**Kick-off memo: mold transfer cart**

Customers who keep injection molds in our automated storage towers can't reach them by crane, because the tray stops inside the portal. We need a rail-guided mold transfer cart with a scissor lift, complete with track and tray, that brings one tray out into the hall.

- **Volume and price:** 12 a year, built to order. A middle-priced machine: cost matters, reliability comes first.
- **Load:** 3,000 kg, with its centre up to 1,300 mm from the tray's middle lengthwise. The deck stays level within 10 mm end to end.
- **Tray:** body 3,000 x 1,020 mm, with at most 75 mm more at each end and 20 mm more at each side. The tower guides it on four lugs a side, centred 3 mm below its underside, 1,320 and 1,190 mm behind the middle, 905 and 1,035 mm ahead. The empty tray weighs at most 300 kg.
- **Transfer:** a waiting tray's underside is 600 mm above the floor. The cart passes beneath with at least 50 mm free, and lifts the tray at least 150 mm above that level. A full lift takes 12 s at most.
- **Travel:** at least 5.5 m, at 0.2 m/s or more.
- **Room:** cart at most 4,500 mm long and 1,200 mm wide.
- **Duty:** 20 transfers a day, 250 days a year, ten years, in a dry indoor hall. No oil on the floor.
- **Supply:** 400 V three-phase, 24 V and field bus come from the tower's cabinet, which also holds the controls. No cable may lie loose in the lane.
- **Safety:** EN 1570-1. The load stays up if a hose bursts, and the empty deck can be held up mechanically for service. The tower's light grid and desk exist already.

We have a general steel and machine shop that cuts, forms, machines, welds and paints, with regular suppliers of castings, forgings, moulded parts, heat treatment, drives, fluid power and electrical equipment.

## Design

## What a load at one end does

The payload is 29.4 kN. Deck and tray add about 0.5 t, so the lift carries 34.5 kN. For cart, deck and tray together I allow 1.5 t, which makes 4.5 t on the rails.

The hard case is 3 t at 1,300 mm from the middle. The axles stand at ±1,785 mm, so the cart can't tip. The loaded axle takes (1,785 + 1,300) / 3,570 = 86% of the payload, about 16.5 kN at each bearing with dead weight.

## Lifting a long tray from a low cart

| Choice | Sized at the brief's limits | Verdict |
|---|---|---|
| One scissor, 2,200 mm arms | Supports the deck only to about ±1,100 mm; the load at 1,300 mm overhangs | Rejected |
| One scissor, 2,900 mm arms | Reaches the ends, but the same worst load on three times the length gives three times the arm bending | Rejected |
| Two scissors in line, 950 mm arms | Outer pins at ±1,460 mm, outside the load | Chosen |
| Cylinders pushing the roller ends | 17.25 kN x 922 / 230 = 69 kN each with the deck down, 26 kN at the top | Rejected |
| Cylinders turning bell cranks under the centre pins | About 38 kN each down, 32 kN up | Chosen |

The arms stand at 14 degrees down and 34 degrees up. The links between cranks and centre pins stay almost upright. The levers of the lifting and cylinder arms shorten together as the cranks turn, which keeps the cylinder force fairly even. About 146 mm of cylinder travel gives 300 mm of lift.

Each arm is 25 mm plate, 100 mm high at the middle. If one scissor carries everything, its centre pins take 70 kN. A load at 1,300 mm leans mostly on the inner arms, whose upper pins stand at 1,460 mm: about 13 kN each, x 461 mm = 6.0 kN m on 38 cm³ beside the bush hole, 157 MPa. Each end of the 90 x 19 mm crank tube then carries 35 kN x 0.2 m = 7 kN m, 55 MPa in torsion.

Because the lift enters at the centre, lower rollers can pull upward. They run in closed tracks with renewable wear-steel liners; the upper ones have screwed retainers.

## Keeping two cylinders level, and up

An 80 mm piston needs 38 kN / 5,027 mm² = 76 bar with the deck down, about 83 bar with friction. If one cylinder holds everything, it sees about 150 bar; the cylinders are rated for 210.

A gear flow divider gives both the same oil whatever each carries. With 9 l/min each piston moves at 15 mm/s. A normally closed valve sits directly on each cylinder port, so a standing load stays up if a hose bursts. While the deck moves, the valve's flow control limits the sinking until its coil is switched off. Each valve closes at its own end's height sensor. The bare deck, about 0.3 t, makes only some 6 bar, too little to turn the divider. The pump therefore drives a motor section in it during lowering.

## Rolling 4.5 t and getting at the motor

The wheels are 200 mm, flanged inside, on live axles. At the loaded axle the 62 mm neck is the weakest section: 16.5 kN x 127 mm on 23.4 cm³ gives 90 MPa. The 80 mm wheel seat sees 62 MPa under its press fit. The flanged bearing units hold 29.2 kN static, 1.8 times the load. Ten years are about one million turns, against a calculated 18 million.

A gearmotor directly on the axle would mean pressing off a wheel to remove it. I stand it on a shelf beside the axle and add a 21 : 63 spur stage; four screws free it once the hood is off. It gives 98 N m x 3, less losses, 275 N m or 2,750 N at the rail. At 70 / 3 rpm the cart runs at 0.24 m/s.

Rolling at 2% takes 0.9 kN, the cable reel 0.2 kN and a three-second start 0.4 kN. Grip sets the limit: with the load at the rear, the driven axle carries about 11 kN and grips with 1.7 kN at a friction of 0.15. The inverter ramp must stay that gentle.

## A frame that can be squared

The side beams are 120 x 120 mm H sections. As a first sizing, 35 kN in the middle of the wheelbase gives 31 kN m over two beams of 132 cm³ each, 118 MPa. Each wheel beam is a separate weldment on four M12 screws. Once the axle is square, two 12 mm dowels are reamed through each joint to carry the wheel load.

## Materials and processes for twelve a year

At this volume no tooling pays, so shapes come from plate, bar and tube.

| Family | Material | Process | What it asks of the shape |
|---|---|---|---|
| Beams, deck, cross tubes, tray ribs | S355 | Sawn or laser-cut, welded | Straight cuts, vents in closed tubes |
| Arms, lugs, links | S355 | Laser, bored; lugs welded on a jig's dummy pins | 0.2 mm play in lug bores |
| Roller tracks | S355 | Milled from bar | Open ends, 3 mm corners |
| Liners, retainers | 450 HB wear steel | Laser, drilled | Flat, screwed on |
| Wheels, axles, gears, pins | 42CrMo4 | Turned; ground or hobbed where needed | Hub below the tooth roots |
| Rollers, locators | 16MnCr5 | Turned, case-hardened | Crowned rollers |
| Hood, pan, rest of tray, uprights | S235 | Laser, bent, welded | Simple folds |

Gearmotor, cylinders, power unit, reel, bearings, bushes, sensors and contact edges are bought. At 50,000 slow lifts, PTFE-lined bushes serve the arms, the cranks and the link bosses.

## Oil, cable and fingers

The power unit stands in a drip pan without screw holes. A spring reel behind the rear stop lays the 20 mm feed cable into a trough between the rails. A bent tube on the cart guides it there, and two clamps take the pull. Ducts on the beams carry the leads onward.

The arms pass each other by 32 mm. Contact edges along both sides stay 26 mm below the lowered deck and stop its descent.

## Building and servicing

1. Weld and paint the frame; bolt on, square and dowel the wheel modules; set the gearmotor.
2. Drop in the cranks, push their shafts through from the far side, then fit cylinders and arms.
3. Fit power unit, terminal box, sensors, hoses, cables and hood.
4. Lower and pin the deck; add roller retainers and side strips.

For service, two props stand upright on the beams under the deck's cross tubes. At that height a 50 mm hole in the inner arms lines up with the cylinder's foot pin, so the cylinder comes out with the scissor left whole.

## Check against the brief

| Target | Verdict |
|---|---|
| 3 t at 1,300 mm | Met at the rest pads: 15 kN on pads for 17 kN; not shown at the tray ribs, which are to be reworked and tested; see below |
| Level within 10 mm | To be tested; estimate 7.5 mm |
| Tray size and guides | Met: 54 mm extra at each end, 12 mm at each side; lugs as given |
| Tray at most 300 kg | Met: floor 108, sides 57, ribs 35, ends 17, fittings about 8; 225 kg |
| 50 mm free under a waiting tray | Met: 75 mm at the locators |
| Lift 150 mm above transfer | Met: 175 mm |
| Full lift in 12 s | Met: 146 / 15 = 10 s |
| 5.5 m at 0.2 m/s | Met: 6.5 m at 0.24 m/s |
| 4,500 x 1,200 mm | Met: 4,075 x 1,048 mm |
| Ten years' duty | Met by the axle bearings; roller tracks and bushes to be tested, weld fatigue in frame, arms and tray to be calculated |
| No oil on the floor | Missed for leaks at hoses and cylinders, which lie outside the power unit's drip pan; trays must be added under them, and their room above the cable trough worked out |
| Cable not loose | Met from the reel's socket on: reel, trough and ducts; the lead from the cabinet to the socket isn't in the model yet and needs a fixed duct |
| EN 1570-1 | Missed at the deck's feet and corners |
| Load held, service support | Valves on the ports and two props; to be tested |
| Supply from the tower | Met from the reel's socket on: one 20 mm cable brings 400 V, 24 V and the field bus |
| Price | Not costed; bought parts and shop hours must be added up before release |

The weak spots are my own trade-offs:

- **Tray ribs:** a short 3 t mold, about 500 mm wide, stands on two ribs at one end. With 200 mm of floor working with each, the outer one, which takes 56% of the load, reaches about 200 MPa. S235 would leave only 235 / 200 = 1.2 against yield, so the ribs are cut from S355, which gives 355 / 200 = 1.8. But a mold shorter than 680 mm can stand over one inner rib alone: about 200 / 0.56 = 357 MPa, past yield, if the floor spreads nothing. The floor's share must be worked out, and the ribs set closer or made heavier if it falls short. Their 6 mm vents, now in the middle of the stretched underside, must move toward the ends.
- **Rest pads:** the same load can put 15 kN on one pad, and the pistons bottom after about 5 mm more. A pad 50 mm across is rated for only 12 kN, so the pads are 60 mm across, 12 x (60 / 50)² = 17 kN. They sit 5 mm further in than the middle of the deck's feet, to clear the joint plates.
- **Lower rollers:** the loaded liner sees an estimated 1,200 MPa of contact pressure, so the liners are renewable.
- **Crush points:** the feet land on open pads, and the contact edges stop short of the corners. Outside the light grid the deck lowers only while a button is held. A bellows must enclose each foot and its pad, and the edges must run on round the corners. The leads that pass the feet have to move aside for this, and the edges' room between feet and hood has to be worked out.
- **Lane:** nose and tail have no bumper or scanner; the site must guard the lane. Each end needs a contact bumper that stops travel, its depth worked out from the braking distance.

To the buyer: the model that follows doesn't have the bellows, longer edges, bumpers, oil trays and the supply lead's duct yet. All five hold up its release, and so do the tray ribs.

design.py (build123d, millimetres) builds the pieces and their assembly, and ends with product, the parts list, where each made piece names the folder of its shop programs. Its other words: bodies: what moves as one, the first standing still; joins: how the copies of a body hold; joints: a tree, each at 0 in the pose drawn; stops: copies that meet at the end of a range; loops: pins that close a linkage; couples: gears, screws, belts and cables; cables: drawn only; order: each copy with the way it comes from, and how far; show: about six seconds of the product at work; stands: false if it is held, hung or bolted down; mounted: what a wall, door or bench holds; planet: wheels on a carrier; part_of: the larger machine; carries: the load of its use; yearly: how many are made in a year; spec: the ratings, loads, sizes and flows of such a product; drives: what moves each axis; tools: tool points with their payload; tolerances: datums, sizes and fits that matter, by piece. Part 1 of 4:

FILE: design.py
import math
from functools import cache

from build123d import *


# Track
GAUGE = 500
RAIL_L, RAIL_W, RAIL_H = 3450, 40, 30  # three lengths a side
ANCHOR_PITCH, ANCHORS, ANCHOR_SINK, SUNK = 500, 7, 23, 0.3  # a countersunk head lies a little deep
TRAVEL = 3250  # each way
STOP_L, STOP_W, STOP_T = 200, 900, 15
STOP_ANCHORS, STOP_NOTCH = (120, 600), (140, 400)  # the notch lies between the rails
STOP_POST_H, STOP_POST_W, STOP_POST_T, STOP_Y = 165, 80, 30, 380
BUFFER_D, BUFFER_H = 75, 50
FLAG_L, FLAG_W, FLAG_T, SLOW_DOWN = 200, 100, 8, 300

# Feed: a spring reel behind the rear stop pays the cable out into a trough between the rails, and the cart draws it through a tube that runs in the trough
FEED_D, FEED_BEND_R, FEED_Z = 20, 70, 210  # 25 cores, with screens round those of the inverter and of the bus; their height on the cart
REEL_X, REEL_Z, REEL_D, REEL_CORE, REEL_W, REEL_T = -5450, 240, 450, 300, 64, 3  # three layers of three turns hold 10 m
REEL_SPRING, REEL_RINGS, REEL_SHAFT = (280, 100), (200, 210), 50  # spring case and slip ring case: diameter, length
REEL_STAND, REEL_STAND_Y, REEL_SCREWS, REEL_LEAD_HOLE = (160, 15), 255, 110, 32
REEL_FOOT = (80, 220)  # where the stand meets the stop base, ahead of the reel's axis
REEL_R = REEL_CORE / 2 + 1.5 * FEED_D  # the cable always leaves from the middle layer
TROUGH, TROUGH_L = (60, 30, 3), 3400  # two lengths, level with the rails
TROUGH_FOOT, TROUGH_FEET, TROUGH_FOOT_PITCH = (50, 50, STOP_T), 3, 1400
TOW_D, TOW_WALL, TOW_R, TOW_LEG, TOW_SLOPE, TOW_BUSH_BORE = 36, 3, 90, 75, 45, 24
TOW_X, TOW_Z = -1780, 26  # where the tube's level leg meets its sloping one
TOW_REACH = TOW_LEG + TOW_R * math.tan(math.radians(TOW_SLOPE / 2))
FEED_ARM_T, FEED_ARM_ROOT, FEED_ARM_FROM, FEED_ARM_TOE = 12, (100, 165), 50, 12  # its root's heights; where it begins on the slope, and its half width there
CLAMP, CLAMP_AXIS, CLAMP_SCREWS, CLAMP_AT = (30, 50, 39), 18, 33, (140, 185)  # DIN 3015-1, group 3, with its cover plate; along the slope

# Wheelsets
WHEEL_D, TREAD_W, WHEEL_FLANGE_D, WHEEL_FLANGE_T = 200, 50, 230, 15
WHEEL_L, WHEEL_HUB_D, SIDE_PLAY = 75, 120, 2
AXLE_X = 1785
AXLE_Z = RAIL_H + WHEEL_D / 2
ROLLING = math.pi * WHEEL_D / 360  # mm a degree
WHEEL_Y = GAUGE / 2 - RAIL_W / 2 - SIDE_PLAY - WHEEL_FLANGE_T
# With 3 t at 1300 from the middle a bearing carries 16.5 kN, 190 outside its rail: 62 MPa of rotating bending in the wheel seat.
AXLE_D, SEAT_D, NECK_D, JOURNAL_D, AXLE_L = 90, 80, 62, 55, 950  # the neck lets a driver past to the joint's screws
SEAT_R, NECK_TAPER = 2, 25  # the fillet at a wheel's shoulder; the lead onto its seat
PRESS, SLIP, RUN = 0.08, 0.02, 0.05  # interference of a wheel's seat (t6); play of a journal (h7) and of a shaft in its bush
KEY, GEAR_KEY = (63, 22, 14, 9, 5.4), (63, 25, 14, 9, 5.4)  # DIN 6885 A: length, width, height, depth in shaft, depth in hub
UNIT_L, UNIT_W, UNIT_BOLTS, UNIT_T, UNIT_HUB, UNIT_HOLE = 224, 130, 184, 18, 43, 19  # UCFL211
UNIT_DOWELS = [(70, 17), (-70, -17)]  # they take the wheel load off the bolts' friction
INSERT_D, INSERT_W, INSERT_Z, INSERT_RIM, INSERT_FROM, INSERT_L = 100, 25, 25, 69, 2.8, 55.6  # UC211
GRUB_Z, GRUB_TURNS, GRUB_L, BOLT_WASHER = 48.4, (-60, 60), 10, 3  # the insert's two grub screws; washers of the unit's bolts

# Travel drive: a gearmotor on feet and a greased spur stage of 3 : 1, under the hood
GEAR_MODULE, PINION_TEETH, GEAR_TEETH, PRESSURE_ANGLE, BACKLASH = 3, 21, 63, 20, 0.15  # each wheel's teeth are that much thin
GEAR_Y, GEAR_W, GEAR_L, GEAR_HUB_D = 206, 30, 65, 115  # the outer face; teeth; with the hub
PINION_Y, PINION_W, PINION_HUB_D, SET_SCREW_L = 208, 34, 50, 8
OUTPUT_D, OUTPUT_L, OUTPUT_KEY = 25, 50, (40, 8, 7, 4, 3.3)  # the gearmotor's shaft, k6, and its key, DIN 6885 A
CASE_L, CASE_W, CASE_AXIS, CASE_FLANGE = 115, 100, 85, (120, 10)
CASE_FEET, CASE_SCREWS, CASE_FEET_AT, CASE_SET = (154, 84, 12), (130, 60), 62, 3  # the slots in its feet set the backlash
MOTOR_D, MOTOR_L, COWL_L = 156, 150, 100
BRAKE_D, BRAKE_L, ENCODER_D, ENCODER_L = 103, 50, 58, 35
MOTOR_BOX, MOTOR_BOX_TOP, MOTOR_BOX_TURN, MOTOR_BOX_AT = 80, 120, 35, 75
SHELF, FOOT_WASHER = (235, 120, 20), 2

# Chassis: H beams 120 x 120, welded from flats and a web because the saw takes no H section
BEAM_H, BEAM_W, FLANGE_T, WEB_T = 120, 120, 10, 8
BEAM_Y, CHASSIS_L = 355, 3140
WEB_H = BEAM_H - 2 * FLANGE_T
BEAM_TOP, BEAM_IN, BEAM_OUT = AXLE_Z + BEAM_H / 2, BEAM_Y - BEAM_W / 2, BEAM_Y + BEAM_W / 2
LEDGE_Z = AXLE_Z - WEB_H / 2
CROSS_L = 2 * BEAM_Y - WEB_T
WEB_SLOT, WEB_SLOT_PITCH, WEB_SLOT_Z = (130, 25), 520, 140
END_TUBE = (60, 100, 6)  # width, height, wall
ANCHOR_TUBE, ANCHOR_TUBE_U = (140, 60, 8), 590
BEARER, BEARER_X = (80, 10), 345
VENT_D = 6
JOINT_T, JOINT_FROM, JOINT_TO, JOINT_LOW, JOINT_HIGH = 20, 300, 455, 40, 200
JOINT_SCREWS = (50, 76)  # across, high
DOWEL_D, DOWEL_Y, DOWEL_PITCH = 12, 435, 120
DOWEL_GRIP, DOWEL_GROOVE = 0.05, 1  # ISO 8740: the ridges beside the three grooves are drawn as an even oversize
NOSE_X, NOSE_END = CHASSIS_L / 2 + 2 * JOINT_T, 1915
NOSE_L = NOSE_END - NOSE_X
SIDE_PLATE_L, SIDE_PLATE_T, AXLE_HOLE = 250, 20, 68
PAD_X, PAD_Y, PAD_D, PAD_H = 1535, 380, 60, 25  # clear of the joint plates
DUCT, DUCT_L, DUCT_X, DUCT_FAR_Y, DUCT_NEAR_Y = (50, 30, 3), 400, (680, 1190), 380, -388
FEED_DUCT = (60, 40, 3)
UPRIGHT, UPRIGHT_H, UPRIGHT_X, UPRIGHT_Y = (160, 50, 5), 235, 1033, -356
UPRIGHT_FOOT, UPRIGHT_SCREWS = (210, 60, 5), 184  # it is screwed on, since the centre pin goes in from this side
UPRIGHT_Z, UPRIGHT_MID_Y = BEAM_TOP + UPRIGHT_FOOT[2], UPRIGHT_Y + UPRIGHT[1] / 2
REAR_POST, REAR_POST_H, REAR_POST_X, REAR_POST_Y = (50, 50, 5), 330, -1845, -390
BOW_D, BOW_WALL, BOW_R, BOW_LEG, BOW_Z = 30, 2.5, 90, 170, 395
BUTTON_POST, BUTTON_POST_H, BUTTON_Y, BUTTON_PLATE, BUTTON_LEAD_Z = (50, 30, 4), 230, 380, (70, 70, 8), 220  # the button passes 80 under a waiting tray

# Hood
HOOD_T, HOOD_W = 3, 580
HOOD_REAR, HOOD_KNEE, HOOD_FRONT = 1565, 1715, 1930
HOOD_LOW, HOOD_EAVE, HOOD_TOP = 72, 199, 308
HOOD_NOSE_R, HOOD_KNEE_R, HOOD_BEND_R, HOOD_LIP = 130, 30, 3, 25
HOOD_FOOT_X, HOOD_FOOT_L, HOOD_FOOT_W, HOOD_SCREWS, HOOD_SCREW_Y = 1735, 220, 42, 160, 318
HOOD_APRON = 80  # ahead of its foot a cheek reaches down inside the wheel beam, and shuts the wheel in

# Side strips
STRIP, STRIP_L, STRIP_Y, STRIP_Z = (30, 50, 4), 2670, 450, 222  # the lowered deck leaves a finger gap of 26 over the contact edge
EDGE_W, EDGE_H, CAP_T = 26, 12, 4
PLUG_GRIP = 0.08  # a plug's ribs over its tube
BRACKET_X, BRACKET_W, BRACKET_T, BRACKET_BEND_R, BRACKET_LOW, BRACKET_SHELF = 1335, 95, 5, 8, 85, 55
BRACKET_SLOT, BRACKET_SLOTS, BRACKET_PAD_T = (40, 10), 38, 8

# Scissors, u from the fixed pins toward the middle of the cart
FIX_X, ARM_L, ARM_T, ARM_END_R, ARM_MID_R, ARM_STRAIGHT = 1460, 950, 25, 42, 50, 560
RISE, DROP, STROKE = 355, 125, 300  # upper pins over lower pins; down to the pads; whole lift
PIN_D, BUSH_D, BUSH_L, BUSH_FLANGE, BUSH_WALL = 40, 44, 26, 53, 2
PLAY = 1  # beside each arm and link, and over each roller
JIG_PLAY = 0.2  # lugs are bored loose, that much wide, and welded on the dummy pins of one jig for chassis and deck
GAP = ARM_T + BUSH_WALL + 2 * PLAY
OUTER_Y, INNER_Y = 240, 183  # EN 1570-1: the arms pass each other by 32, and the flanges, tracks and uprights by more; links and pins by 26 or more
LIFT_Y = (OUTER_Y + INNER_Y) / 2
LINK_L, LINK_R, LINK_T = 140, 35, 10  # two links straddle both arms, and hold the centre pin at both ends
LINK_GAP = OUTER_Y - INNER_Y + ARM_T + 2 * PLAY
BOSS_D, BOSS_WALL, BOSS_L = 60, 10, LINK_GAP - 2 * BUSH_WALL - PLAY  # in a lifting arm's tip
SPACER_D, SPACER_WALL, SPACER_L = 54, 6, OUTER_Y - INNER_Y - ARM_T - 2 * BUSH_WALL - PLAY  # between the arms' bushes
TIE_D, TIE_WALL, TIE_AT = 60, 8, 130
ARM_RELIEF_R = 53  # round the crank tube
ARM_PIN_WAY = 50  # with the deck on its props, a cylinder's foot pin is drawn through the inner arm
LUG_T, LUG_H, LUG_NOSE, LUG_R = 15, 80, 45, 12
KEEPER, KEEPER_SCREWS, KEEPER_DEPTH = (80, 26, 8), 50, 5
PIN_HEAD, PIN_TIP = 5, 6
TARGET = (30, 36)  # on a centre pin's head, so that the lift sensors see it and not the link: diameter, length
LEAD_IN, MOUTH = 1, 0.5  # chamfers of shafts and of bored holes
CLIPS = {50: (47, 2.15, 2, 6.9, 5.1), 40: (37.5, 1.85, 1.75, 6, 4.4), 35: (33, 1.6, 1.5, 5.6, 3.9)}  # DIN 471: groove, its width, ring, lugs, back
# With 3 t at 1300 from the middle a lower roller pulls up with 13 kN: its axle tilts it 3 mrad, and its crown presses the liner with 1200 MPa.
ROLLER_D, ROLLER_W, ROLLER_L, ROLLER_HUB, ROLLER_CROWN, ROLLER_EDGE = 78, 32, 72, 64, 1000, 2
THRUST_WASHER = (70, 50.3, 2)
LINER, LINER_SCREWS = (200, 40, 10), 176  # renewable; its screws lie beyond the roller's run
TRACK, TRACK_L, TRACK_U = (130, 60), LINER[0], 855  # milled from flat bar
TRACK_DEPTH, TRACK_R, TRACK_GAP = 45, 3, ROLLER_D + PLAY + 2 * LINER[2]
UPPER_TRACK, UPPER_DEPTH, UPPER_GAP = (110, 110), 60, ROLLER_D + PLAY + LINER[2]  # milled from square bar
RETAINER = (TRACK_L, 105, 15)
RETAINER_PITCH, RETAINER_SCREWS, RETAINER_SCREW_Y, RETAINER_THREAD = 70, 3, 370, 22

# Bell cranks and cylinders
CRANK_U, CRANK_Z = 260, 112
CRANK_D, CRANK_WALL, CRANK_L = 90, 19, 586
SHAFT_D, SHAFT_BUSH_D, CRANK_BUSH_L = 50, 55, 40  # crank shafts and roller axles
SEAT_L, SEAT_T = 120, 25
LIFT_ARM, LIFT_HUB_R, LIFT_TIP_R = 200, 62, 42
PUSH_ARM, PUSH_TIP_R, PUSH_T, CRANK_SPREAD = 185, 38, 20, 68
FIT_UP = 0.4  # the arms' cut holes are that much wider than the tube and the bosses, which are cold-drawn and not turned outside
CYL_U, CYL_Z, CYL_LUG_R, CYL_LUG_HOOK = 700, 185, 35, 48
CYL_BORE, CYL_ROD, CYL_TUBE, CYL_CLOSED, CYL_STROKE = 80, 45, 92, 375, 150
CYL_PIN, CYL_EYE, CYL_EYE_W, CYL_BASE, CYL_PISTON, CYL_GLAND = 35, 60, 100, 55, 45, 70
PORT_D, PORT_X, PORT_Z, HOSE_Z = 16.7, 66, 58, 84  # G 3/8
PISTON_NOSE = (60, 20)  # diameter and length: it keeps the seal clear of the port, and the port open, with the deck down
PUSH_Y = CYL_EYE_W / 2 + PLAY + PUSH_T / 2

# Service props: each stands on its heel over a web, and the deck's cross tube comes down into its fork
PROP_X, PROP_Z, PROP_SEAT_Z, PROP_W, PROP_T, PROP_SWING = 400, 224, 608, 40, 15, 90
PROP_FORK, PROP_HORN, PROP_HORN_LEAD, PROP_EAR_R = 64, (30, 18), 6, 20  # the fork's width; a horn's height and width
PROP_LUG_W, PROP_LUG_T, PROP_PIN, PROP_PIN_L, PROP_HOLE = 44, 15, 12, 16, 12.5  # the hole's play keeps the load off the screw

# Deck
DECK_TUBE, DECK_Y, DECK_END_L, DECK_LOW = (80, 140, 6), 440, 1000, 435
DECK_IN = CHASSIS_L / 2 - END_TUBE[0]
DECK_TOP = DECK_LOW + DECK_TUBE[1]
DECK_CROSS, DECK_CROSS_X = (60, 100, 5), 430
END_BAR, END_BAR_L, END_BAR_Z = (60, 60, 4), 1040, 560
FOOT, FOOT_PLATE, FOOT_X = (50, 50, 4), (70, 70, 8), 1540  # further in, more of a foot would lie under the rounded edge of its end beam; its plate covers the whole pad
FOOT_Z = BEAM_TOP + PAD_H + DROP
WEAR, WEAR_SCREWS, WEAR_PITCH, WEAR_SINK = (2640, 30, 25), 4, 800, 14
WEAR_HOLE = 7  # ISO 273 coarse for M6, since the holes lie far apart
LOCATOR_X, LOCATOR_Y, LOCATOR_D, LOCATOR_H, LOCATOR_TAPER, LOCATOR_GRIP = 1400, 428, 40, 50, (25, 7), 22
LOCATOR_PAD, LOCATOR_PAD_X, LOCATOR_BORE = (130, 50, WEAR[2]), 1435, 20  # level with the strips, it carries the tray's end rib
LEAD_HOLE = 22
LOOP_X, LOOP_Y, LOOP_TIE_X = 1450, 335, 1400  # where a tray sensor's lead hangs from the deck, and where the chassis holds it
DECK_TIES = [(1565, 50), (1565, 220), (1535, LOOP_Y)]  # under an end beam

# Tray
TRAY_L, TRAY_W, TRAY_H, TRAY_FLANGE, TRAY_T, TRAY_BEND_R = 3000, 1020, 160, 50, 5, 6
TRAY_Z = DECK_TOP + WEAR[2]
TRAY_END_T, TRAY_END_H, TRAY_LIP, TRAY_END_R = 6, 135, 45, 8
TRAY_IN_L, TRAY_IN_W = TRAY_L - 2 * TRAY_END_T, TRAY_W - 2 * TRAY_FLANGE
RIB, RIB_PITCH, RIBS = (40, 60, 3), 360, 7
TRAY_LUG, TRAY_LUG_X, TRAY_LUG_Z = (45, 55, 12), (-1320, -1190, 905, 1035), 597  # guides for the tower's extractor
LUG_RIB_T, LUG_RIB_TOP = 20, 650  # from the side's web down to each lug
TRAY_SHOE, TRAY_SHOE_Y = (60, 160, 8), 380  # under the lips, at the four corners
SOCKET, SOCKET_HOLE, SOCKET_Z = (100, 75, 8), 46, 612
FLOOR_Z = TRAY_Z + RIB[1] + TRAY_T

# Middle bay and electrics
PAN_L, PAN_W, PAN_H, PAN_T, PAN_BEND_R, PAN_GAP = 700, 560, 30, 3, 3, 1
PAN_Z = LEDGE_Z + BEARER[1]
MOUNT, MOUNT_X = (540, 30, 20), 130  # two bars, welded all round in the pan, so that no screw goes through it
PACK_Y, PACK_AXIS, PACK_SCREWS, PACK_FOOT_T = -120, 105, 210, 6
PACK_BLOCK, PACK_MOTOR, PACK_TANK, PACK_HOSE = (90, 150, 175), (176, 300), (190, 300), (120, 142)
DIVIDER, DIVIDER_Y, DIVIDER_PORT, DIVIDER_BANJO = (170, 60, 70), 130, 60, (24, 24, 30)  # its outlets stand on top, that far from its middle
BOX, BOX_Y, BOX_WALL, BOX_SCREWS, BOX_FOOT, BOX_LID = (300, 200, 110), 145, 2, 224, (24, 3), 10
LANE_Z, LOW_LANE_Z = 203, 170  # the level at which cables run, and a second row of glands
GLANDS = {1: {"lowering valve": (75, LANE_Z, 12), "module": (110, LANE_Z, 20), "edge": (150, LANE_Z, 12), "earth": (175, LANE_Z, 12), "motor": (213, LANE_Z, 20), "holding valve": (75, LOW_LANE_Z, 12),
              "edge return": (213, LOW_LANE_Z, 12)},
          -1: {"motor": (75, LANE_Z, 20), "module": (110, LANE_Z, 20), "button": (187, LANE_Z, 12), "edge": (215, LANE_Z, 12), "holding valve": (75, LOW_LANE_Z, 12), "feed": (150, LOW_LANE_Z, 32)}}  # y, z and thread
CABLE_TIE_HOLE, CABLE_TIE_Z = 6.5, 10  # push-mount ties: their hole, and the middle of the bundle above it
TUBE_TIES, BEARER_TIE_X, BEARER_TIE_Y, LIFT_TIE, BUTTON_TIE = (20, 220), 370, (-20, -170), (912, -375), (-1680, 325)  # on the end cross tubes, the pan bearers, the near beam and a wheel beam
EARTH_Y = 230  # the chassis's earth screw, on the front pan bearer
MODULE, MODULE_X, MODULE_Y, MODULE_SCREWS, PORT_PITCH, PORTS, PLUG_L = (220, 25, 35), 730, -312.5, 204, 24, 8, 40
CUBE, CUBE_SCREWS, CUBE_LEAD_HOLE = 40, 24, 14
CUBE_EARLY, CUBE_SET = 15, 6  # a lift sensor switches that far before the pin is in front of it, and is set that far each way
SENSOR_D, SENSOR_L, SENSOR_NUT, SENSOR_PLATE, SENSOR_AT = 18, 80, 4, (100, 50, 10), 25  # M18 x 1
TRAVEL_SENSOR_X, TRAVEL_SENSOR_Y, TRAVEL_SENSOR_Z = -1605, 160, 16
TRAY_SENSOR_X, TRAY_SENSOR_Y, TRAY_SENSOR_Z = (TRAY_IN_L - RIB[0]) / 2, -40, 594  # under the end ribs
STOP_BUTTON, STOP_BUTTON_SCREWS = (68, 68, 55), 48
FEED_SOCKET, FEED_SCREWS = (44, 100, 50), 80

# Molds on the tray: x, y, length, width, height
MOLDS = {"Large mold": (1235, -155, 446, 490, 485), "Middle mold": (520, -235, 440, 330, 440), "Tall mold": (-380, 235, 560, 370, 575), "Small mold": (-1250, -225, 300, 350, 395)}

LOW = (Align.CENTER, Align.CENTER, Align.MIN)
HIGH = (Align.CENTER, Align.CENTER, Align.MAX)
CLEAR = {5: 5.5, 6: 6.6, 8: 9, 10: 11, 12: 13.5, 18: 19}  # ISO 273 clearance holes
GLAND_PLAY = 0.2
SIDES = (-1, 1)


def linkage(rise):
    """For the upper pins that high over the lower: span of the scissor, centre pin, link pin, rod pin, cylinder length."""
    span = math.sqrt(ARM_L**2 - rise**2)
    centre, crank = Vector(span / 2, AXLE_Z + rise / 2), Vector(CRANK_U, CRANK_Z)
    reach = (centre - crank).length
    turn = heading(crank, centre) - math.degrees(math.acos((LIFT_ARM**2 + reach**2 - LINK_L**2) / (2 * LIFT_ARM * reach)))
    link, rod = crank + polar(LIFT_ARM, turn), crank + polar(PUSH_ARM, turn + CRANK_SPREAD)
    return span, centre, link, rod, (rod - Vector(CYL_U, CYL_Z)).length


def heading(a, b):
    return math.degrees(math.atan2(b.Y - a.Y, b.X - a.X))


def polar(length, angle):
    return Vector(length, 0).rotate(Axis.Z, angle)


def on_slope(along, over=0):
    """A place (x, z) that far up the tow tube's sloping leg, and that far over it."""
    return Vector(TOW_X, TOW_Z) + polar(along, TOW_SLOPE) + polar(over, TOW_SLOPE + 90)


SPAN, CENTRE, LINK_PIN, ROD_PIN, CYL_L = linkage(RISE)
CRANK, CYL_FOOT = Vector(CRANK_U, CRANK_Z), Vector(CYL_U, CYL_Z)
SLOPE, CRANK_TURN = math.degrees(math.asin(RISE / ARM_L)), heading(CRANK, LINK_PIN)
UPPER_Z = AXLE_Z + RISE
PROPPED_RISE = RISE + PROP_SEAT_Z - (DECK_TOP - DECK_CROSS[1])
LIFT_RANGE = [linkage(RISE - DROP)[4] - CYL_L, CYL_CLOSED + CYL_STROKE - CYL_L]
LIFT_STATIONS = [(FIX_X - c.X, c.Y + way * CUBE_EARLY) for c, way in ((linkage(RISE + up)[1], way) for up, way in ((-DROP, -1), (0, 1), (STROKE - DROP, 1)))]  # down, transfer, up
PIVOT_PIN_L = 2 * LUG_T + GAP + KEEPER[2] + PIN_TIP + 2 * PLAY
LINK_GRIP = LINK_GAP + 2 * LINK_T + PLAY
CYL_GRIP = 2 * PUSH_Y + PUSH_T + PLAY
SHAFT_FROM = -BEAM_IN - SEAT_T - PIN_TIP
SHAFT_L = BEAM_Y + WEB_T / 2 + KEEPER[2] + PIN_TIP + 2 * PLAY - SHAFT_FROM
LOWER_ROLLER_Y, UPPER_ROLLER_Y = (y + ARM_T / 2 + THRUST_WASHER[2] + PLAY / 2 for y in (INNER_Y, OUTER_Y))
UPPER_TRACK_Y, RETAINER_Z = DECK_Y - DECK_TUBE[0] / 2 - UPPER_TRACK[1], UPPER_Z - ROLLER_D / 2 - PLAY  # the open side of an upper track, and its underside
RETAINER_Y = UPPER_TRACK_Y + RETAINER[1] / 2
JOURNAL_Y = BEAM_OUT + INSERT_FROM
GEAR_RATIO, GEAR_CENTRES = GEAR_TEETH / PINION_TEETH, GEAR_MODULE * (GEAR_TEETH + PINION_TEETH) / 2
MESH_TURN = 180 - math.degrees(math.asin((LEDGE_Z + CASE_AXIS - AXLE_Z) / GEAR_CENTRES))  # from the axle to the pinion
PINION_AT, CASE_Y = Vector(AXLE_X, AXLE_Z) + polar(GEAR_CENTRES, MESH_TURN), PINION_Y - OUTPUT_L
HOOD_LINE = [(HOOD_REAR, HOOD_EAVE), (HOOD_KNEE, HOOD_TOP), (HOOD_FRONT, HOOD_TOP), (HOOD_FRONT, HOOD_LOW), (HOOD_FRONT - HOOD_LIP, HOOD_LOW)]
HOOD_RADII = [HOOD_KNEE_R, HOOD_NOSE_R - HOOD_T, HOOD_BEND_R]
HOOD_FOOT_LINE = [(HOOD_FOOT_W, BEAM_TOP), (0, BEAM_TOP), (0, HOOD_EAVE)]
TRAY_SIDE_LINE = [(TRAY_FLANGE, 0), (0, 0), (0, TRAY_H), (TRAY_FLANGE, TRAY_H)]
TRAY_END_LINE = [(TRAY_LIP + TRAY_END_T, 0), (0, 0), (0, TRAY_END_H)]
UPRIGHT_LINE = [(UPRIGHT[0] / 2, UPRIGHT[1]), (UPRIGHT[0] / 2, 0), (-UPRIGHT[0] / 2, 0), (-UPRIGHT[0] / 2, UPRIGHT[1])]
BRACKET_LINE = [(0, BRACKET_LOW), (0, STRIP_Z), (BRACKET_SHELF, STRIP_Z)]


def corner_r(wall):
    """Outside corner of a cold-formed hollow section, EN 10219."""
    return 2 * wall


def hollow_section(size):
    width, height, wall = size
    with BuildSketch() as section:
        RectangleRounded(width, height, corner_r(wall))
        RectangleRounded(width - 2 * wall, height - 2 * wall, corner_r(wall) - wall, mode=Mode.SUBTRACT)
    return section.sketch


def folded_section(line, radii, thickness):
    """Sheet along an outside line that turns right at each corner, with these inside radii."""
    outer = [Vector(p) for p in line]
    normals = [(b - a).normalized().rotate(Axis.Z, -90) for a, b in zip(outer, outer[1:])]
    inner = [p + (m + n) * (thickness / (1 + m.dot(n))) for p, m, n in zip(outer, normals[:1] + normals, normals + normals[-1:])]
    with BuildSketch() as section:
        Polygon(*[(p.X, p.Y) for p in inner + outer[::-1]], align=None)
        for outside, inside, radius in zip(outer[1:], inner[1:], radii):
            fillet(section.vertices().sort_by_distance(inside)[0], radius)
            fillet(section.vertices().sort_by_distance(outside)[0], radius + thickness)
    return section.sketch


def lever_outline(*discs):
    """The outline round discs (x, y, radius), given anticlockwise, with straight tangents between them."""
    touches = []
    for (x0, y0, r0), (x1, y1, r1) in zip(discs, discs[1:] + discs[:1]):
        a, b = Vector(x0, y0), Vector(x1, y1)
        out = heading(a, b) - math.degrees(math.acos((r0 - r1) / (b - a).length))
        touches += [a + polar(r0, out), b + polar(r1, out)]
    with BuildSketch() as outline:
        with BuildLine():
            for k in range(0, len(touches), 2):
                start, end, onward = touches[k], touches[k + 1], touches[(k + 2) % len(touches)]
                Line(start, end)
                TangentArc(end, onward, tangent=end - start)
        make_face()
    return outline.sketch


def length_of(section, length):
    """A sawn length along x, about its middle."""
    with BuildPart() as stock:
        with BuildSketch(Plane.YZ):
            add(section)
        extrude(amount=length / 2, both=True)
    return stock.part


def vented_tube(size, length):
    with BuildPart() as tube:
        add(length_of(hollow_section(size), length))
        with Locations((0, 0, -size[1] / 2)):
            Cylinder(VENT_D / 2, size[2], align=LOW, mode=Mode.SUBTRACT)  # vent for welding
    return tube.part


def turned(profile):
    """A solid of revolution about z from its (radius, z) corners."""
    with BuildPart() as body:
        with BuildSketch(Plane.XZ):
            Polygon(*profile, align=None)
        revolve(axis=Axis.Z)
    return body.part


def fitted_hole(d, thickness):
    """The room of a bored hole through a plate on z = 0, with a lead-in at both mouths."""
    return turned([(0, 0), (d / 2 + MOUTH, 0), (d / 2, MOUTH), (d / 2, thickness - MOUTH), (d / 2 + MOUTH, thickness), (0, thickness)])


# ---- Track


@cache
def make_rail():
    with BuildPart() as rail:
        Box(RAIL_L, RAIL_W, RAIL_H)
        with Locations((0, 0, RAIL_H / 2)), GridLocations(ANCHOR_PITCH, 0, ANCHORS, 1):
            CounterSinkHole(CLEAR[10] / 2, ANCHOR_SINK / 2, counter_sink_angle=90)
    return rail.part


@cache
def make_stop_base():
    with BuildPart() as base:
        with BuildSketch() as outline:
            Rectangle(STOP_L, STOP_W)
            with Locations((STOP_L / 2, 0)):
                Rectangle(*STOP_NOTCH, align=(Align.MAX, Align.CENTER), mode=Mode.SUBTRACT)
            fillet(outline.vertices(), 10)
        extrude(amount=STOP_T)
        with Locations((0, 0, STOP_T)), GridLocations(*STOP_ANCHORS, 2, 2):
            CounterSinkHole(CLEAR[10] / 2, ANCHOR_SINK / 2, counter_sink_angle=90)
    return base.part


@cache
def make_stop_post():
    with BuildPart() as post:
        Box(STOP_POST_H, STOP_POST_W, STOP_POST_T)
        with Locations((AXLE_Z - STOP_T - STOP_POST_H / 2, 0)):
            Hole(12 / 2)  # M12, buffer
    return post.part


@cache
def make_track_flag():
    with BuildPart() as flag:
        Box(FLAG_L, FLAG_W, FLAG_T)
    return flag.part


@cache
def make_reel_stand():
    """The reel's axis is at the origin."""
    half, thick, foot = REEL_STAND[0] / 2, REEL_STAND[1], STOP_T - REEL_Z
    with BuildPart() as stand:
        with BuildSketch() as outline:
            Polygon(*[(x, foot) for x in REEL_FOOT], (half, half), (-half, half), (-half, -half), align=None)
            fillet([v for v in outline.vertices() if v.Y > foot + 1], 20)
        extrude(amount=thick)
        Hole(REEL_LEAD_HOLE / 2)
        with GridLocations(REEL_SCREWS, REEL_SCREWS, 2, 2):
            Hole(CLEAR[12] / 2)
        with GridLocations(0, FEED_SCREWS, 1, 2):
            Hole(5 / 2)  # M5, feed socket
    return stand.part


@cache
def make_cable_trough():
    wide, high, wall = TROUGH
    with BuildSketch() as channel:
        Rectangle(wide, high, align=(Align.CENTER, Align.MIN))
        with Locations((0, wall)):
            Rectangle(wide - 2 * wall, high, align=(Align.CENTER, Align.MIN), mode=Mode.SUBTRACT)
    return length_of(channel.sketch, TROUGH_L)


@cache
def make_trough_foot():
    with BuildPart() as foot:
        Box(*TROUGH_FOOT, align=LOW)
        with Locations((0, 0, TROUGH_FOOT[2])):
            CounterSinkHole(CLEAR[10] / 2, ANCHOR_SINK / 2, counter_sink_angle=90)
    return foot.part


# ---- Chassis


@cache
def make_bottom_flange():
    with BuildPart() as flange:
        Box(CHASSIS_L, BEAM_W, FLANGE_T)
    return flange.part


@cache
def make_top_flange():
    with BuildPart() as flange:
        Box(CHASSIS_L, BEAM_W, FLANGE_T)
        with Locations((0, PAD_Y - BEAM_Y)), GridLocations(2 * PAD_X, 0, 2, 1):
            Hole(10 / 2)  # M10, rest pads
        with Locations((0, -MODULE_Y - BEAM_Y)), GridLocations(2 * MODULE_X, 0, 2, 1), GridLocations(MODULE_SCREWS, 0, 2, 1):
            Hole(5 / 2)  # M5, input modules
        with Locations((0, -UPRIGHT_MID_Y - BEAM_Y)), GridLocations(2 * UPRIGHT_X, 0, 2, 1), GridLocations(UPRIGHT_SCREWS, 0, 2, 1):
            Hole(8 / 2)  # M8, uprights
        with Locations(*[(e * x, abs(y) - BEAM_Y) for x, y in (LIFT_TIE, (LOOP_TIE_X, LOOP_Y)) for e in SIDES]):
            Hole(CABLE_TIE_HOLE / 2)
    return flange.part


def web_outline():
    with BuildSketch() as web:
        Rectangle(CHASSIS_L, WEB_H)
        with Locations(*[(k * WEB_SLOT_PITCH, WEB_SLOT_Z - AXLE_Z) for k in (-2, -1, 1, 2)]):
            SlotOverall(*WEB_SLOT, mode=Mode.SUBTRACT)
    return web.sketch


@cache
def make_near_web():
    with BuildPart() as web:
        extrude(web_outline(), amount=WEB_T)
    return web.part


@cache
def make_far_web():
    with BuildPart() as web:
        extrude(web_outline(), amount=WEB_T)
        with Locations((0, CRANK_Z - AXLE_Z)), GridLocations(2 * (FIX_X - CRANK_U), 0, 2, 1):
            Hole(SHAFT_D / 2 + PLAY / 2)  # the crank shafts go in here
            with Locations((0, keeper_offset(SHAFT_D))), GridLocations(KEEPER_SCREWS, 0, 2, 1):
                Hole(8 / 2)  # M8
    return web.part


@cache
def make_end_cross_tube():
    with BuildPart() as tube:
        add(vented_tube(END_TUBE, CROSS_L))
        with Locations((0, 0, END_TUBE[1] / 2)), GridLocations(TUBE_TIES[1], TUBE_TIES[0], 3, 2):
            Cylinder(CABLE_TIE_HOLE / 2, END_TUBE[2], align=HIGH, mode=Mode.SUBTRACT)
    return tube.part


@cache
def make_anchor_tube():
    return vented_tube(ANCHOR_TUBE, CROSS_L)


@cache
def make_pan_bearer():
    with BuildPart() as bearer:
        Box(CROSS_L, *BEARER)
        with Locations(*[(y, BEARER_X - BEARER_TIE_X) for y in BEARER_TIE_Y]):
            Hole(CABLE_TIE_HOLE / 2)
        with Locations((EARTH_Y, BEARER_X - BEARER_TIE_X)):
            Hole(6 / 2)  # M6, earth
    return bearer.part


def bay_screws():
    return [PACK_Y + s * PACK_SCREWS / 2 for s in SIDES] + [BOX_Y + s * BOX_SCREWS / 2 for s in SIDES]


@cache
def make_mounting_bar():
    with BuildPart() as bar:
        Box(*MOUNT)
        with Locations(*[(y, 0) for y in bay_screws()]):
            Hole(8 / 2)  # M8
    return bar.part


def dowel_holes():
    """In a joint plate, from the middle of the beam."""
    return [(DOWEL_Y - BEAM_Y, (JOINT_LOW + JOINT_HIGH + k * DOWEL_PITCH) / 2 - AXLE_Z) for k in SIDES]


def joint_screw_holes():
    return [(i * JOINT_SCREWS[0] / 2, k * JOINT_SCREWS[1] / 2) for i in SIDES for k in SIDES]


def joint_plate(hole):
    with BuildPart() as plate:
        with BuildSketch():
            with Locations(((JOINT_FROM + JOINT_TO) / 2 - BEAM_Y, (JOINT_LOW + JOINT_HIGH) / 2 - AXLE_Z)):
                RectangleRounded(JOINT_TO - JOINT_FROM, JOINT_HIGH - JOINT_LOW, 4)
        extrude(amount=JOINT_T)
        with Locations(*joint_screw_holes()):
            Hole(hole / 2)
        with Locations(*dowel_holes()):
            add(fitted_hole(DOWEL_D, JOINT_T), mode=Mode.SUBTRACT)  # H7, reamed through both plates once the axle is square
    return plate.part


@cache
def make_chassis_joint_plate():
    return joint_plate(12)  # M12


@cache
def make_wheel_beam_joint_plate():
    return joint_plate(CLEAR[12])


def keeper_offset(pin):
    return pin / 2 - KEEPER_DEPTH + KEEPER[1] / 2


@cache
def make_pivot_lug():
    with BuildPart() as lug:
        with BuildSketch() as outline:
            with Locations((FIX_X - DECK_IN, 0)):
                Rectangle(DECK_IN - FIX_X + LUG_NOSE, LUG_H, align=(Align.MIN, Align.CENTER))
            fillet(outline.vertices().group_by(Axis.X)[-1], LUG_R)
        extrude(amount=LUG_T)
        add(fitted_hole(PIN_D + JIG_PLAY, LUG_T), mode=Mode.SUBTRACT)
        with Locations((0, keeper_offset(PIN_D))), GridLocations(KEEPER_SCREWS, 0, 2, 1):
            Hole(8 / 2)  # M8, keeper
    return lug.part


@cache
def make_cylinder_lug():
    """It sits on the anchor tube and hooks over its back; the pin is at the origin."""
    back, top = ANCHOR_TUBE_U + ANCHOR_TUBE[0] / 2 - CYL_U, LEDGE_Z + ANCHOR_TUBE[1] - CYL_Z
    front = back - ANCHOR_TUBE[0] + corner_r(ANCHOR_TUBE[2])
    with BuildPart() as lug:
        with BuildSketch() as outline:
            Polygon((front, top), (back, top), (back, top - CYL_LUG_HOOK), (back + PUSH_T, top - CYL_LUG_HOOK), (CYL_LUG_R, -CYL_LUG_R / 2), (CYL_LUG_R, CYL_LUG_R), (-CYL_LUG_R / 2, CYL_LUG_R), (front, top + PUSH_T), align=None)
            fillet([v for v in outline.vertices() if v.Y > top], PUSH_T)
            fillet(outline.vertices().sort_by_distance((back, top, 0))[0], corner_r(ANCHOR_TUBE[2]) - PLAY)
        extrude(amount=PUSH_T)
        add(fitted_hole(CYL_PIN + JIG_PLAY, PUSH_T), mode=Mode.SUBTRACT)
    return lug.part


@cache
def make_crank_seat():
    with BuildPart() as seat:
        with Locations((0, AXLE_Z - CRANK_Z)):
            Box(SEAT_L, WEB_H, SEAT_T, align=LOW)
        add(fitted_hole(SHAFT_D + JIG_PLAY, SEAT_T), mode=Mode.SUBTRACT)
    return seat.part


def milled_track(bar, depth, gap_from, gap_to):
    """A bar along x, with the roller's way milled into its top, on z = 0, and holes for the liners' screws through the way's walls."""
    with BuildPart() as track:
        Box(TRACK_L, *bar, align=HIGH)
        with BuildSketch(Plane.YZ) as way:
            with Locations((gap_from, 0)):
                Rectangle(gap_to - gap_from, depth, align=(Align.MIN, Align.MAX))
            fillet(way.vertices().group_by(Axis.Y)[0], TRACK_R)
        extrude(amount=TRACK_L, both=True, mode=Mode.SUBTRACT)
        with Locations(Plane.XZ), Locations((0, -LINER[1] / 2)), GridLocations(LINER_SCREWS, 0, 2, 1):
            Hole(CLEAR[6] / 2)
    return track.part


@cache
def make_lower_track():
    return milled_track(TRACK, TRACK_DEPTH, -TRACK_GAP / 2, TRACK_GAP / 2)


@cache
def make_track_liner():
    with BuildPart() as liner:
        Box(*LINER, align=LOW)
        with GridLocations(LINER_SCREWS, 0, 2, 1):
            Hole(6 / 2)  # M6
    return liner.part


@cache
def make_motor_shelf():
    with BuildPart() as shelf:
        Box(*SHELF)
        with Locations((PINION_AT.X - DECK_IN - SHELF[0] / 2, 0)), GridLocations(*CASE_SCREWS, 2, 2):
            Hole(10 / 2)  # M10, gearmotor
    return shelf.part


@cache
def make_feed_arm():
    """It reaches from the back of the rear cross tube down in front of the axle, and carries the tow tube and both clamps."""
    root, first, last = -CHASSIS_L / 2, CLAMP_AT[0] - CLAMP[0] / 2, CLAMP_AT[1] + CLAMP[0] / 2
    with BuildPart() as arm:
        with BuildSketch() as outline:
            Polygon(*[(root, z) for z in FEED_ARM_ROOT], on_slope(last, CLAMP[1] / 2), on_slope(first, CLAMP[1] / 2), *[on_slope(FEED_ARM_FROM, -s * FEED_ARM_TOE) for s in SIDES], align=None)
            fillet([v for v in outline.vertices() if v.X < root - 1], 8)
        extrude(amount=FEED_ARM_T)
        with Locations(*[on_slope(along, s * CLAMP_SCREWS / 2) for along in CLAMP_AT for s in SIDES]):
            Hole(6 / 2)  # M6, clamps
    return arm.part


@cache
def make_tow_tube():
    """Its legs meet at the origin."""
    with BuildPart() as tube:
        with BuildLine() as path:
            FilletPolyline((-TOW_REACH, 0), (0, 0), polar(TOW_REACH, TOW_SLOPE), radius=TOW_R)
        with BuildSketch(Plane.YZ.offset(-TOW_REACH)):
            Circle(TOW_D / 2)
            Circle(TOW_D / 2 - TOW_WALL, mode=Mode.SUBTRACT)
        sweep(path=path.line)
    return tube.part


@cache
def make_cable_duct():
    return length_of(hollow_section(DUCT), DUCT_L)


@cache
def make_feed_duct():
    return length_of(hollow_section(FEED_DUCT), DUCT_L)


def cube_slots(end):
    """Where the screws of the lift sensors go through an upright's back: up, and across."""
    return [(z - UPRIGHT_Z - UPRIGHT_H / 2, end * (x - UPRIGHT_X) + i * CUBE_SCREWS / 2) for x, z in LIFT_STATIONS for i in SIDES]


def upright(end):
    """A folded channel that stands on the near beam and holds the three lift sensors; x is up."""
    wide, _, wall = UPRIGHT
    with BuildPart() as post:
        add(length_of(folded_section(UPRIGHT_LINE, 2 * [wall], wall), UPRIGHT_H))
        with BuildSketch():
            with Locations(*cube_slots(end)):
                SlotCenterToCenter(2 * CUBE_SET, CLEAR[5])
        extrude(amount=wall, mode=Mode.SUBTRACT)
        with Locations(*[Plane((high, -end * wide / 2, wall + CUBE / 2), z_dir=(0, end, 0)) for high, _ in cube_slots(end)[::2]]):
            Cylinder(LEAD_HOLE / 2, wall, align=LOW, mode=Mode.SUBTRACT)
    return post.part


@cache
def make_front_upright():
    return upright(1)


@cache
def make_rear_upright():
    return upright(-1)


@cache
def make_upright_foot():
    with BuildPart() as foot:
        Box(*UPRIGHT_FOOT, align=LOW)
        with GridLocations(UPRIGHT_SCREWS, 0, 2, 1):
            Hole(CLEAR[8] / 2)
    return foot.part


@cache
def make_bracket_pad():
    with BuildPart() as pad:
        Box(BRACKET_W, WEB_H, BRACKET_PAD_T, align=LOW)
        with GridLocations(BRACKET_SLOTS, 0, 2, 1):
            Hole(8 / 2)  # M8
    return pad.part


@cache
def make_sensor_plate():
    with BuildPart() as plate:
        with Locations((SENSOR_PLATE[0] / 2 - SENSOR_AT, 0)):
            Box(*SENSOR_PLATE)
        Hole(CLEAR[SENSOR_D] / 2)
    return plate.part


@cache
def make_prop_lug():
    with BuildPart() as lug:
        with BuildSketch():
            Circle(PROP_LUG_W / 2)
            Rectangle(PROP_LUG_W, PROP_Z - BEAM_TOP, align=(Align.CENTER, Align.MAX))
        extrude(amount=PROP_LUG_T)
        Hole(10 / 2)  # M10, shoulder screw
    return lug.part


@cache
def make_service_prop():
    """It lies along x on the toe of its fork. Raised, heel, shank and seat stand plumb under the cross tube, past the pivot."""
    heel, seat, middle = PROP_Z - BEAM_TOP, PROP_SEAT_Z - PROP_Z, DECK_CROSS_X - PROP_X
    high, wide = PROP_HORN
    with BuildPart() as prop:
        with BuildSketch() as outline:
            with Locations((-heel, middle)):
                Rectangle(heel + seat, PROP_W, align=(Align.MIN, Align.CENTER))
            Circle(PROP_EAR_R)
            with Locations((seat + high, -heel)):
                Rectangle(high + PROP_W, heel + middle + PROP_FORK / 2 + wide, align=(Align.MAX, Align.MIN))
            with Locations((seat, middle)):
                Rectangle(high, PROP_FORK, align=(Align.MIN, Align.CENTER), mode=Mode.SUBTRACT)
            chamfer(outline.vertices().group_by(Axis.X)[-1].sort_by(Axis.Y)[1:], PROP_HORN_LEAD)
            fillet(outline.vertices().filter_by_position(Axis.X, seat - PROP_W - 1, seat - PROP_W + 1), 10)
        extrude(amount=PROP_T)
        Hole(PROP_HOLE / 2)
    return prop.part


@cache
def make_drip_pan():
    bend = PAN_BEND_R + PAN_T
    with BuildPart() as pan:
        Box(PAN_L - 2 * bend, PAN_W - 2 * bend, PAN_T, align=LOW)
        for turn, (across, along) in zip((0, 90, 180, 270), 2 * [(PAN_W, PAN_L), (PAN_L, PAN_W)]):
            with Locations(Rot(0, 0, turn)):
                add(length_of(folded_section([(across / 2, PAN_H), (across / 2, 0), (across / 2 - 2 * bend, 0)], [PAN_BEND_R], PAN_T), along - 4 * bend))
                with Locations((0, (across - PAN_T) / 2, bend)):
                    Box(along - 2 * PAN_T - PAN_GAP, PAN_T, PAN_H - bend, align=LOW)  # the corners are welded oil-tight; their beads are left off
    return pan.part


# ---- Wheel beams, hood and side strips


@cache
def make_wheel_beam_flange():
    with BuildPart() as flange:
        Box(NOSE_L, BEAM_W, FLANGE_T)
        with Locations((BUTTON_TIE[0] + NOSE_X + NOSE_L / 2, BUTTON_TIE[1] - BEAM_Y)):
            Hole(CABLE_TIE_HOLE / 2)
    return flange.part


def hood_flange(side):
    with BuildPart() as flange:
        Box(NOSE_L, BEAM_W, FLANGE_T)
        with Locations((HOOD_FOOT_X - NOSE_X - NOSE_L / 2, side * (HOOD_SCREW_Y - BEAM_Y))), GridLocations(HOOD_SCREWS, 0, 2, 1):
            Hole(8 / 2)  # M8
    return flange.part


@cache
def make_hood_flange():
    return hood_flange(1)


@cache
def make_wheel_beam_web():
    with BuildPart() as web:
        with Locations((NOSE_X + NOSE_L / 2 - AXLE_X, 0)):
            Box(NOSE_L, WEB_H, WEB_T, align=LOW)
        Hole(AXLE_HOLE / 2)
    return web.part


@cache
def make_bearing_plate():
    with BuildPart() as plate:
        with Locations((NOSE_END - SIDE_PLATE_L / 2 - AXLE_X, 0)):
            Box(SIDE_PLATE_L, WEB_H, SIDE_PLATE_T, align=LOW)
        Hole(AXLE_HOLE / 2)
        with GridLocations(UNIT_BOLTS, 0, 2, 1):
            Hole(16 / 2)  # M16, UCFL211
        with Locations(*[(x, y, SIDE_PLATE_T) for x, y in UNIT_DOWELS]):
            CounterSinkHole(DOWEL_D / 2, DOWEL_D / 2 + MOUTH, counter_sink_angle=90)  # H7, reamed together with the housing once the axle is square
    return plate.part


@cache
def make_rear_post():
    return length_of(hollow_section(REAR_POST), REAR_POST_H)


@cache
def make_button_post():
    with BuildPart() as post:
        add(length_of(hollow_section(BUTTON_POST), BUTTON_POST_H))
        with Locations((BUTTON_LEAD_Z - BEAM_TOP - BUTTON_POST_H / 2, 0, BUTTON_POST[1] / 2)):
            Cylinder(LEAD_HOLE / 2, BUTTON_POST[2], align=HIGH, mode=Mode.SUBTRACT)  # the button's lead comes down inside
    return post.part


@cache
def make_button_plate():
    with BuildPart() as plate:
        with BuildSketch():
            RectangleRounded(*BUTTON_PLATE[:2], 6)
        extrude(amount=BUTTON_PLATE[2])
        Hole(LEAD_HOLE / 2)
        with GridLocations(STOP_BUTTON_SCREWS, 0, 2, 1):
            Hole(CLEAR[5] / 2)
    return plate.part


@cache
def make_cable_bow():
    with BuildPart() as bow:
        with BuildLine() as path:
            Line((0, -BOW_R), (BOW_LEG, -BOW_R))
            CenterArc((BOW_LEG, 0), BOW_R, -90, 180)
            Line((BOW_LEG, BOW_R), (0, BOW_R))
        with BuildSketch(Plane((0, -BOW_R, 0), z_dir=(1, 0, 0))):
            Circle(BOW_D / 2)
            Circle(BOW_D / 2 - BOW_WALL, mode=Mode.SUBTRACT)
        sweep(path=path.line)
    return bow.part


@cache
def make_hood_skin():
    with BuildPart() as skin:
        extrude(folded_section(HOOD_LINE, HOOD_RADII, HOOD_T), amount=HOOD_W, dir=(0, 0, 1))
    return skin.part


def cheek_outline():
    with BuildSketch() as cheek:
        root, apron = BEAM_TOP + HOOD_T + HOOD_BEND_R, HOOD_FRONT - HOOD_APRON
        Polygon((HOOD_FRONT, HOOD_LOW), (HOOD_FRONT, HOOD_TOP), (HOOD_KNEE, HOOD_TOP), (HOOD_REAR, HOOD_EAVE), (HOOD_REAR, root), (apron, root), (apron, HOOD_LOW), align=None)
        fillet(cheek.vertices().sort_by_distance((HOOD_FRONT, HOOD_TOP, 0))[0], HOOD_NOSE_R)
        fillet(cheek.vertices().sort_by_distance((HOOD_KNEE, HOOD_TOP, 0))[0], HOOD_KNEE_R + HOOD_T)
        fillet(cheek.vertices().sort_by_distance((HOOD_FRONT, HOOD_LOW, 0))[0], HOOD_BEND_R + HOOD_T)
    return cheek.sketch

@cache
def make_near_cheek():
    with BuildPart() as cheek:
        extrude(cheek_outline(), amount=HOOD_T, dir=(0, 0, 1))
        with BuildSketch(Plane.ZY.offset(-HOOD_FOOT_X)):
            add(folded_section(HOOD_FOOT_LINE, [HOOD_BEND_R], HOOD_T))
        extrude(amount=HOOD_FOOT_L / 2, both=True)
        with Locations(Plane((HOOD_FOOT_X, BEAM_TOP, HOOD_SCREW_Y - HOOD_W / 2), x_dir=(1, 0, 0), z_dir=(0, 1, 0))), GridLocations(HOOD_SCREWS, 0, 2, 1):
            Hole(CLEAR[10] / 2)
    return cheek.part


@cache
def make_far_cheek():
    with BuildPart() as cheek:
        add(make_near_cheek())
        mirror(about=Plane.XY, mode=Mode.REPLACE)
    return cheek.part


@cache
def make_strip_bracket():
    with BuildPart() as bracket:
        add(length_of(folded_section(BRACKET_LINE, [BRACKET_BEND_R], BRACKET_T), BRACKET_W))
        with BuildSketch(Plane.XZ):
            with Locations((0, AXLE_Z)), GridLocations(BRACKET_SLOTS, 0, 2, 1):
                SlotOverall(*BRACKET_SLOT, rotation=90)
        extrude(amount=-BRACKET_T, mode=Mode.SUBTRACT)
    return bracket.part


@cache
def make_side_strip():
    return length_of(hollow_section(STRIP), STRIP_L)


# ---- Wheelsets


def wheel_profile():
    bore, tread, flange, hub = SEAT_D / 2, WHEEL_D / 2, WHEEL_FLANGE_D / 2, WHEEL_HUB_D / 2
    wide, mouth = WHEEL_FLANGE_T + TREAD_W, SEAT_R + MOUTH
    return [(bore + mouth, 0), (flange - 2, 0), (flange, 2), (flange, WHEEL_FLANGE_T - 6), (flange - 2, WHEEL_FLANGE_T - 3), (tread, WHEEL_FLANGE_T), (tread, wide - 2), (tread - 2, wide),
            (hub, wide), (hub, WHEEL_L - 2), (hub - 2, WHEEL_L), (bore + LEAD_IN, WHEEL_L), (bore, WHEEL_L - LEAD_IN), (bore, mouth)]


@cache
def make_wheel():
    with BuildPart() as wheel:
        add(turned(wheel_profile()))
        Box(SEAT_D / 2 + KEY[4], KEY[1], WHEEL_L, align=(Align.MIN, Align.CENTER, Align.MIN), mode=Mode.SUBTRACT)
    return wheel.part


def axle_half():
    """From the middle of the axle to its end."""
    seat, journal, end = (SEAT_D + PRESS) / 2, (JOURNAL_D - SLIP) / 2, AXLE_L / 2
    return [(AXLE_D / 2, WHEEL_Y - MOUTH), (AXLE_D / 2 - MOUTH, WHEEL_Y), (seat, WHEEL_Y), (seat, WHEEL_Y + WHEEL_L), (NECK_D / 2, WHEEL_Y + WHEEL_L + NECK_TAPER),
            (NECK_D / 2, JOURNAL_Y), (journal, JOURNAL_Y), (journal, end - LEAD_IN), (journal - LEAD_IN, end)]


def axle_keys(driven):
    """Each key's place along the axle, the diameter there, and its sizes."""
    return [(s * (WHEEL_Y + WHEEL_L / 2), SEAT_D, KEY) for s in SIDES] + [(GEAR_Y - GEAR_L / 2, AXLE_D, GEAR_KEY)] * driven


def gear_seat():
    """The drive axle is ground to a sliding fit from there to the far wheel."""
    return (AXLE_D - RUN) / 2, GEAR_Y - GEAR_L - 5


def wheel_axle(driven):
    half, (r, start) = axle_half(), gear_seat()
    far_half = [(AXLE_D / 2, start), (r, start), (r, half[0][1] + RUN / 2), *half[1:]] if driven else half
    with BuildPart() as axle:
        add(turned([(0, -AXLE_L / 2)] + [(r, -z) for r, z in half[::-1]] + far_half + [(0, AXLE_L / 2)]))
        for s in SIDES:
            fillet(axle.edges().filter_by(GeomType.CIRCLE).sort_by_distance((0, SEAT_D / 2, s * WHEEL_Y))[0], SEAT_R)
        for z, d, (length, width, _, depth, _) in axle_keys(driven):
            with BuildSketch(Plane.YZ.offset(d / 2 - depth)):
                with Locations((0, z)):
                    SlotOverall(length, width, rotation=90)
            extrude(amount=2 * depth, mode=Mode.SUBTRACT)
    return axle.part


@cache
def make_drive_axle():
    return wheel_axle(True)


@cache
def make_idle_axle():
    return wheel_axle(False)


def tooth_gap(teeth):
    """The room between two involute teeth, with the first of them on +x."""
    pitch, angle = GEAR_MODULE * teeth / 2, math.radians(PRESSURE_ANGLE)
    base, root, over = pitch * math.cos(angle), pitch - 1.25 * GEAR_MODULE, pitch + 1.2 * GEAR_MODULE

    def flank(r, side):
        roll = math.acos(min(base / r, 1))
        half = (math.pi * GEAR_MODULE / 2 + BACKLASH) / (2 * pitch) + math.tan(roll) - roll - math.tan(angle) + angle
        return polar(r, 180 / teeth + side * math.degrees(half))

    start = max(base, root)
    with BuildSketch() as gap:
        with BuildLine():
            for side in SIDES:
                Spline(*[flank(start + (over - start) * (k / 6) ** 1.5, side) for k in range(7)])
                if root < base:
                    Line(flank(root, side), flank(base, side))
            ThreePointArc(flank(root, -1), polar(root, 180 / teeth), flank(root, 1))
            Line(flank(over, -1), flank(over, 1))
        make_face()
        fillet(gap.vertices().sort_by_distance((0, 0, 0))[:2], 0.42 * GEAR_MODULE)
    return gap.sketch


def gear_profile(teeth, wide, length, hub_d, bore_d):
    """The blank, with its toothed face on z = 0."""
    tip, hub, bore = GEAR_MODULE * (teeth + 2) / 2, hub_d / 2, bore_d / 2
    return [(bore + MOUTH, 0), (tip - 1, 0), (tip, 1), (tip, wide - 1), (tip - 1, wide), (hub, wide), (hub, length - 1), (hub - 1, length), (bore + MOUTH, length), (bore, length - MOUTH), (bore, MOUTH)]


def spur_gear(teeth, wide, length, hub_d, bore_d, key):
    with BuildPart() as gear:
        add(turned(gear_profile(teeth, wide, length, hub_d, bore_d)))
        with BuildSketch(), PolarLocations(0, teeth):
            add(tooth_gap(teeth))
        extrude(amount=wide, dir=(0, 0, 1), mode=Mode.SUBTRACT)
        Box(bore_d / 2 + key[4], key[1], length, align=(Align.MIN, Align.CENTER, Align.MIN), mode=Mode.SUBTRACT)
        with Locations(Plane((0, 0, (wide + length) / 2), z_dir=(0, 1, 0))):
            Cylinder(8 / 2, hub_d, align=LOW, mode=Mode.SUBTRACT)  # M8, set screw
    return gear.part


AXLE_GEAR = (GEAR_TEETH, GEAR_W, GEAR_L, GEAR_HUB_D, AXLE_D, GEAR_KEY)
PINION = (PINION_TEETH, PINION_W, OUTPUT_L, PINION_HUB_D, OUTPUT_D, OUTPUT_KEY)


@cache
def make_axle_gear():
    return spur_gear(*AXLE_GEAR)


@cache
def make_drive_pinion():
    return spur_gear(*PINION)


# ---- Scissors and cranks


@cache
def make_scissor_arm():
    """The fixed pin is at -x; the relief lets the closed arm pass the crank tube."""
    closed = math.degrees(math.asin((RISE - DROP) / ARM_L))
    relief = Vector(CRANK_U, CRANK_Z - AXLE_Z).rotate(Axis.Z, -closed) - Vector(ARM_L / 2, 0)
    foot_pin = (CYL_FOOT - linkage(PROPPED_RISE)[1]).rotate(Axis.Z, math.degrees(math.asin(PROPPED_RISE / ARM_L)))
    middle = [(e * ARM_STRAIGHT / 2, 0, ARM_MID_R) for e in SIDES]
    with BuildPart() as arm:
        with BuildSketch():
            add(lever_outline((-ARM_L / 2, 0, ARM_END_R), *middle, (ARM_L / 2, 0, ARM_END_R), *middle[::-1]))
            with Locations(relief):
                Circle(ARM_RELIEF_R, mode=Mode.SUBTRACT)
            with Locations(foot_pin):
                Circle(ARM_PIN_WAY / 2, mode=Mode.SUBTRACT)
        extrude(amount=ARM_T)
        with Locations((-ARM_L / 2, 0), (0, 0)):
            add(fitted_hole(BUSH_D, ARM_T), mode=Mode.SUBTRACT)
        with Locations((ARM_L / 2, 0)):
            add(fitted_hole(SHAFT_BUSH_D, ARM_T), mode=Mode.SUBTRACT)
    return arm.part


def tie_length(arm_y):
    return 2 * arm_y - ARM_T


def tie_tube(arm_y):
    with BuildPart() as tube:
        with BuildSketch(Plane.YZ):
            Circle(TIE_D / 2)
            Circle(TIE_D / 2 - TIE_WALL, mode=Mode.SUBTRACT)
        extrude(amount=tie_length(arm_y) / 2, both=True)
        Cylinder(VENT_D / 2, TIE_D, align=HIGH, mode=Mode.SUBTRACT)  # vent for welding
    return tube.part


@cache
def make_outer_tie():
    return tie_tube(OUTER_Y)


@cache
def make_inner_tie():
    return tie_tube(INNER_Y)


def bush_seat():
    """In the crank tube's upper end, from the mouth inward."""
    seat, end = SHAFT_BUSH_D / 2, CRANK_L / 2
    return [(seat + MOUTH, end), (seat, end - MOUTH), (seat, end - CRANK_BUSH_L), (CRANK_D / 2 - CRANK_WALL, end - CRANK_BUSH_L)]


@cache
def make_crank_tube():
    half = [(CRANK_D / 2, CRANK_L / 2), *bush_seat()]
    return turned(half + [(r, -z) for r, z in half[::-1]])


def crank_arm(length, tip, thickness):
    with BuildPart() as arm:
        extrude(lever_outline((0, 0, LIFT_HUB_R), (length, 0, tip)), amount=thickness, dir=(0, 0, 1))
        Hole((CRANK_D + FIT_UP) / 2)
    return arm.part


@cache
def make_lifting_arm():
    with BuildPart() as arm:
        add(crank_arm(LIFT_ARM, LIFT_TIP_R, ARM_T))
        with Locations((LIFT_ARM, 0)):
            Hole((BOSS_D + FIT_UP) / 2)
    return arm.part


@cache
def make_link_boss():
    with BuildPart() as boss:
        Cylinder(BOSS_D / 2, BOSS_L)
        with Locations((0, 0, -BOSS_L / 2)):
            add(fitted_hole(BUSH_D, BOSS_L), mode=Mode.SUBTRACT)
    return boss.part
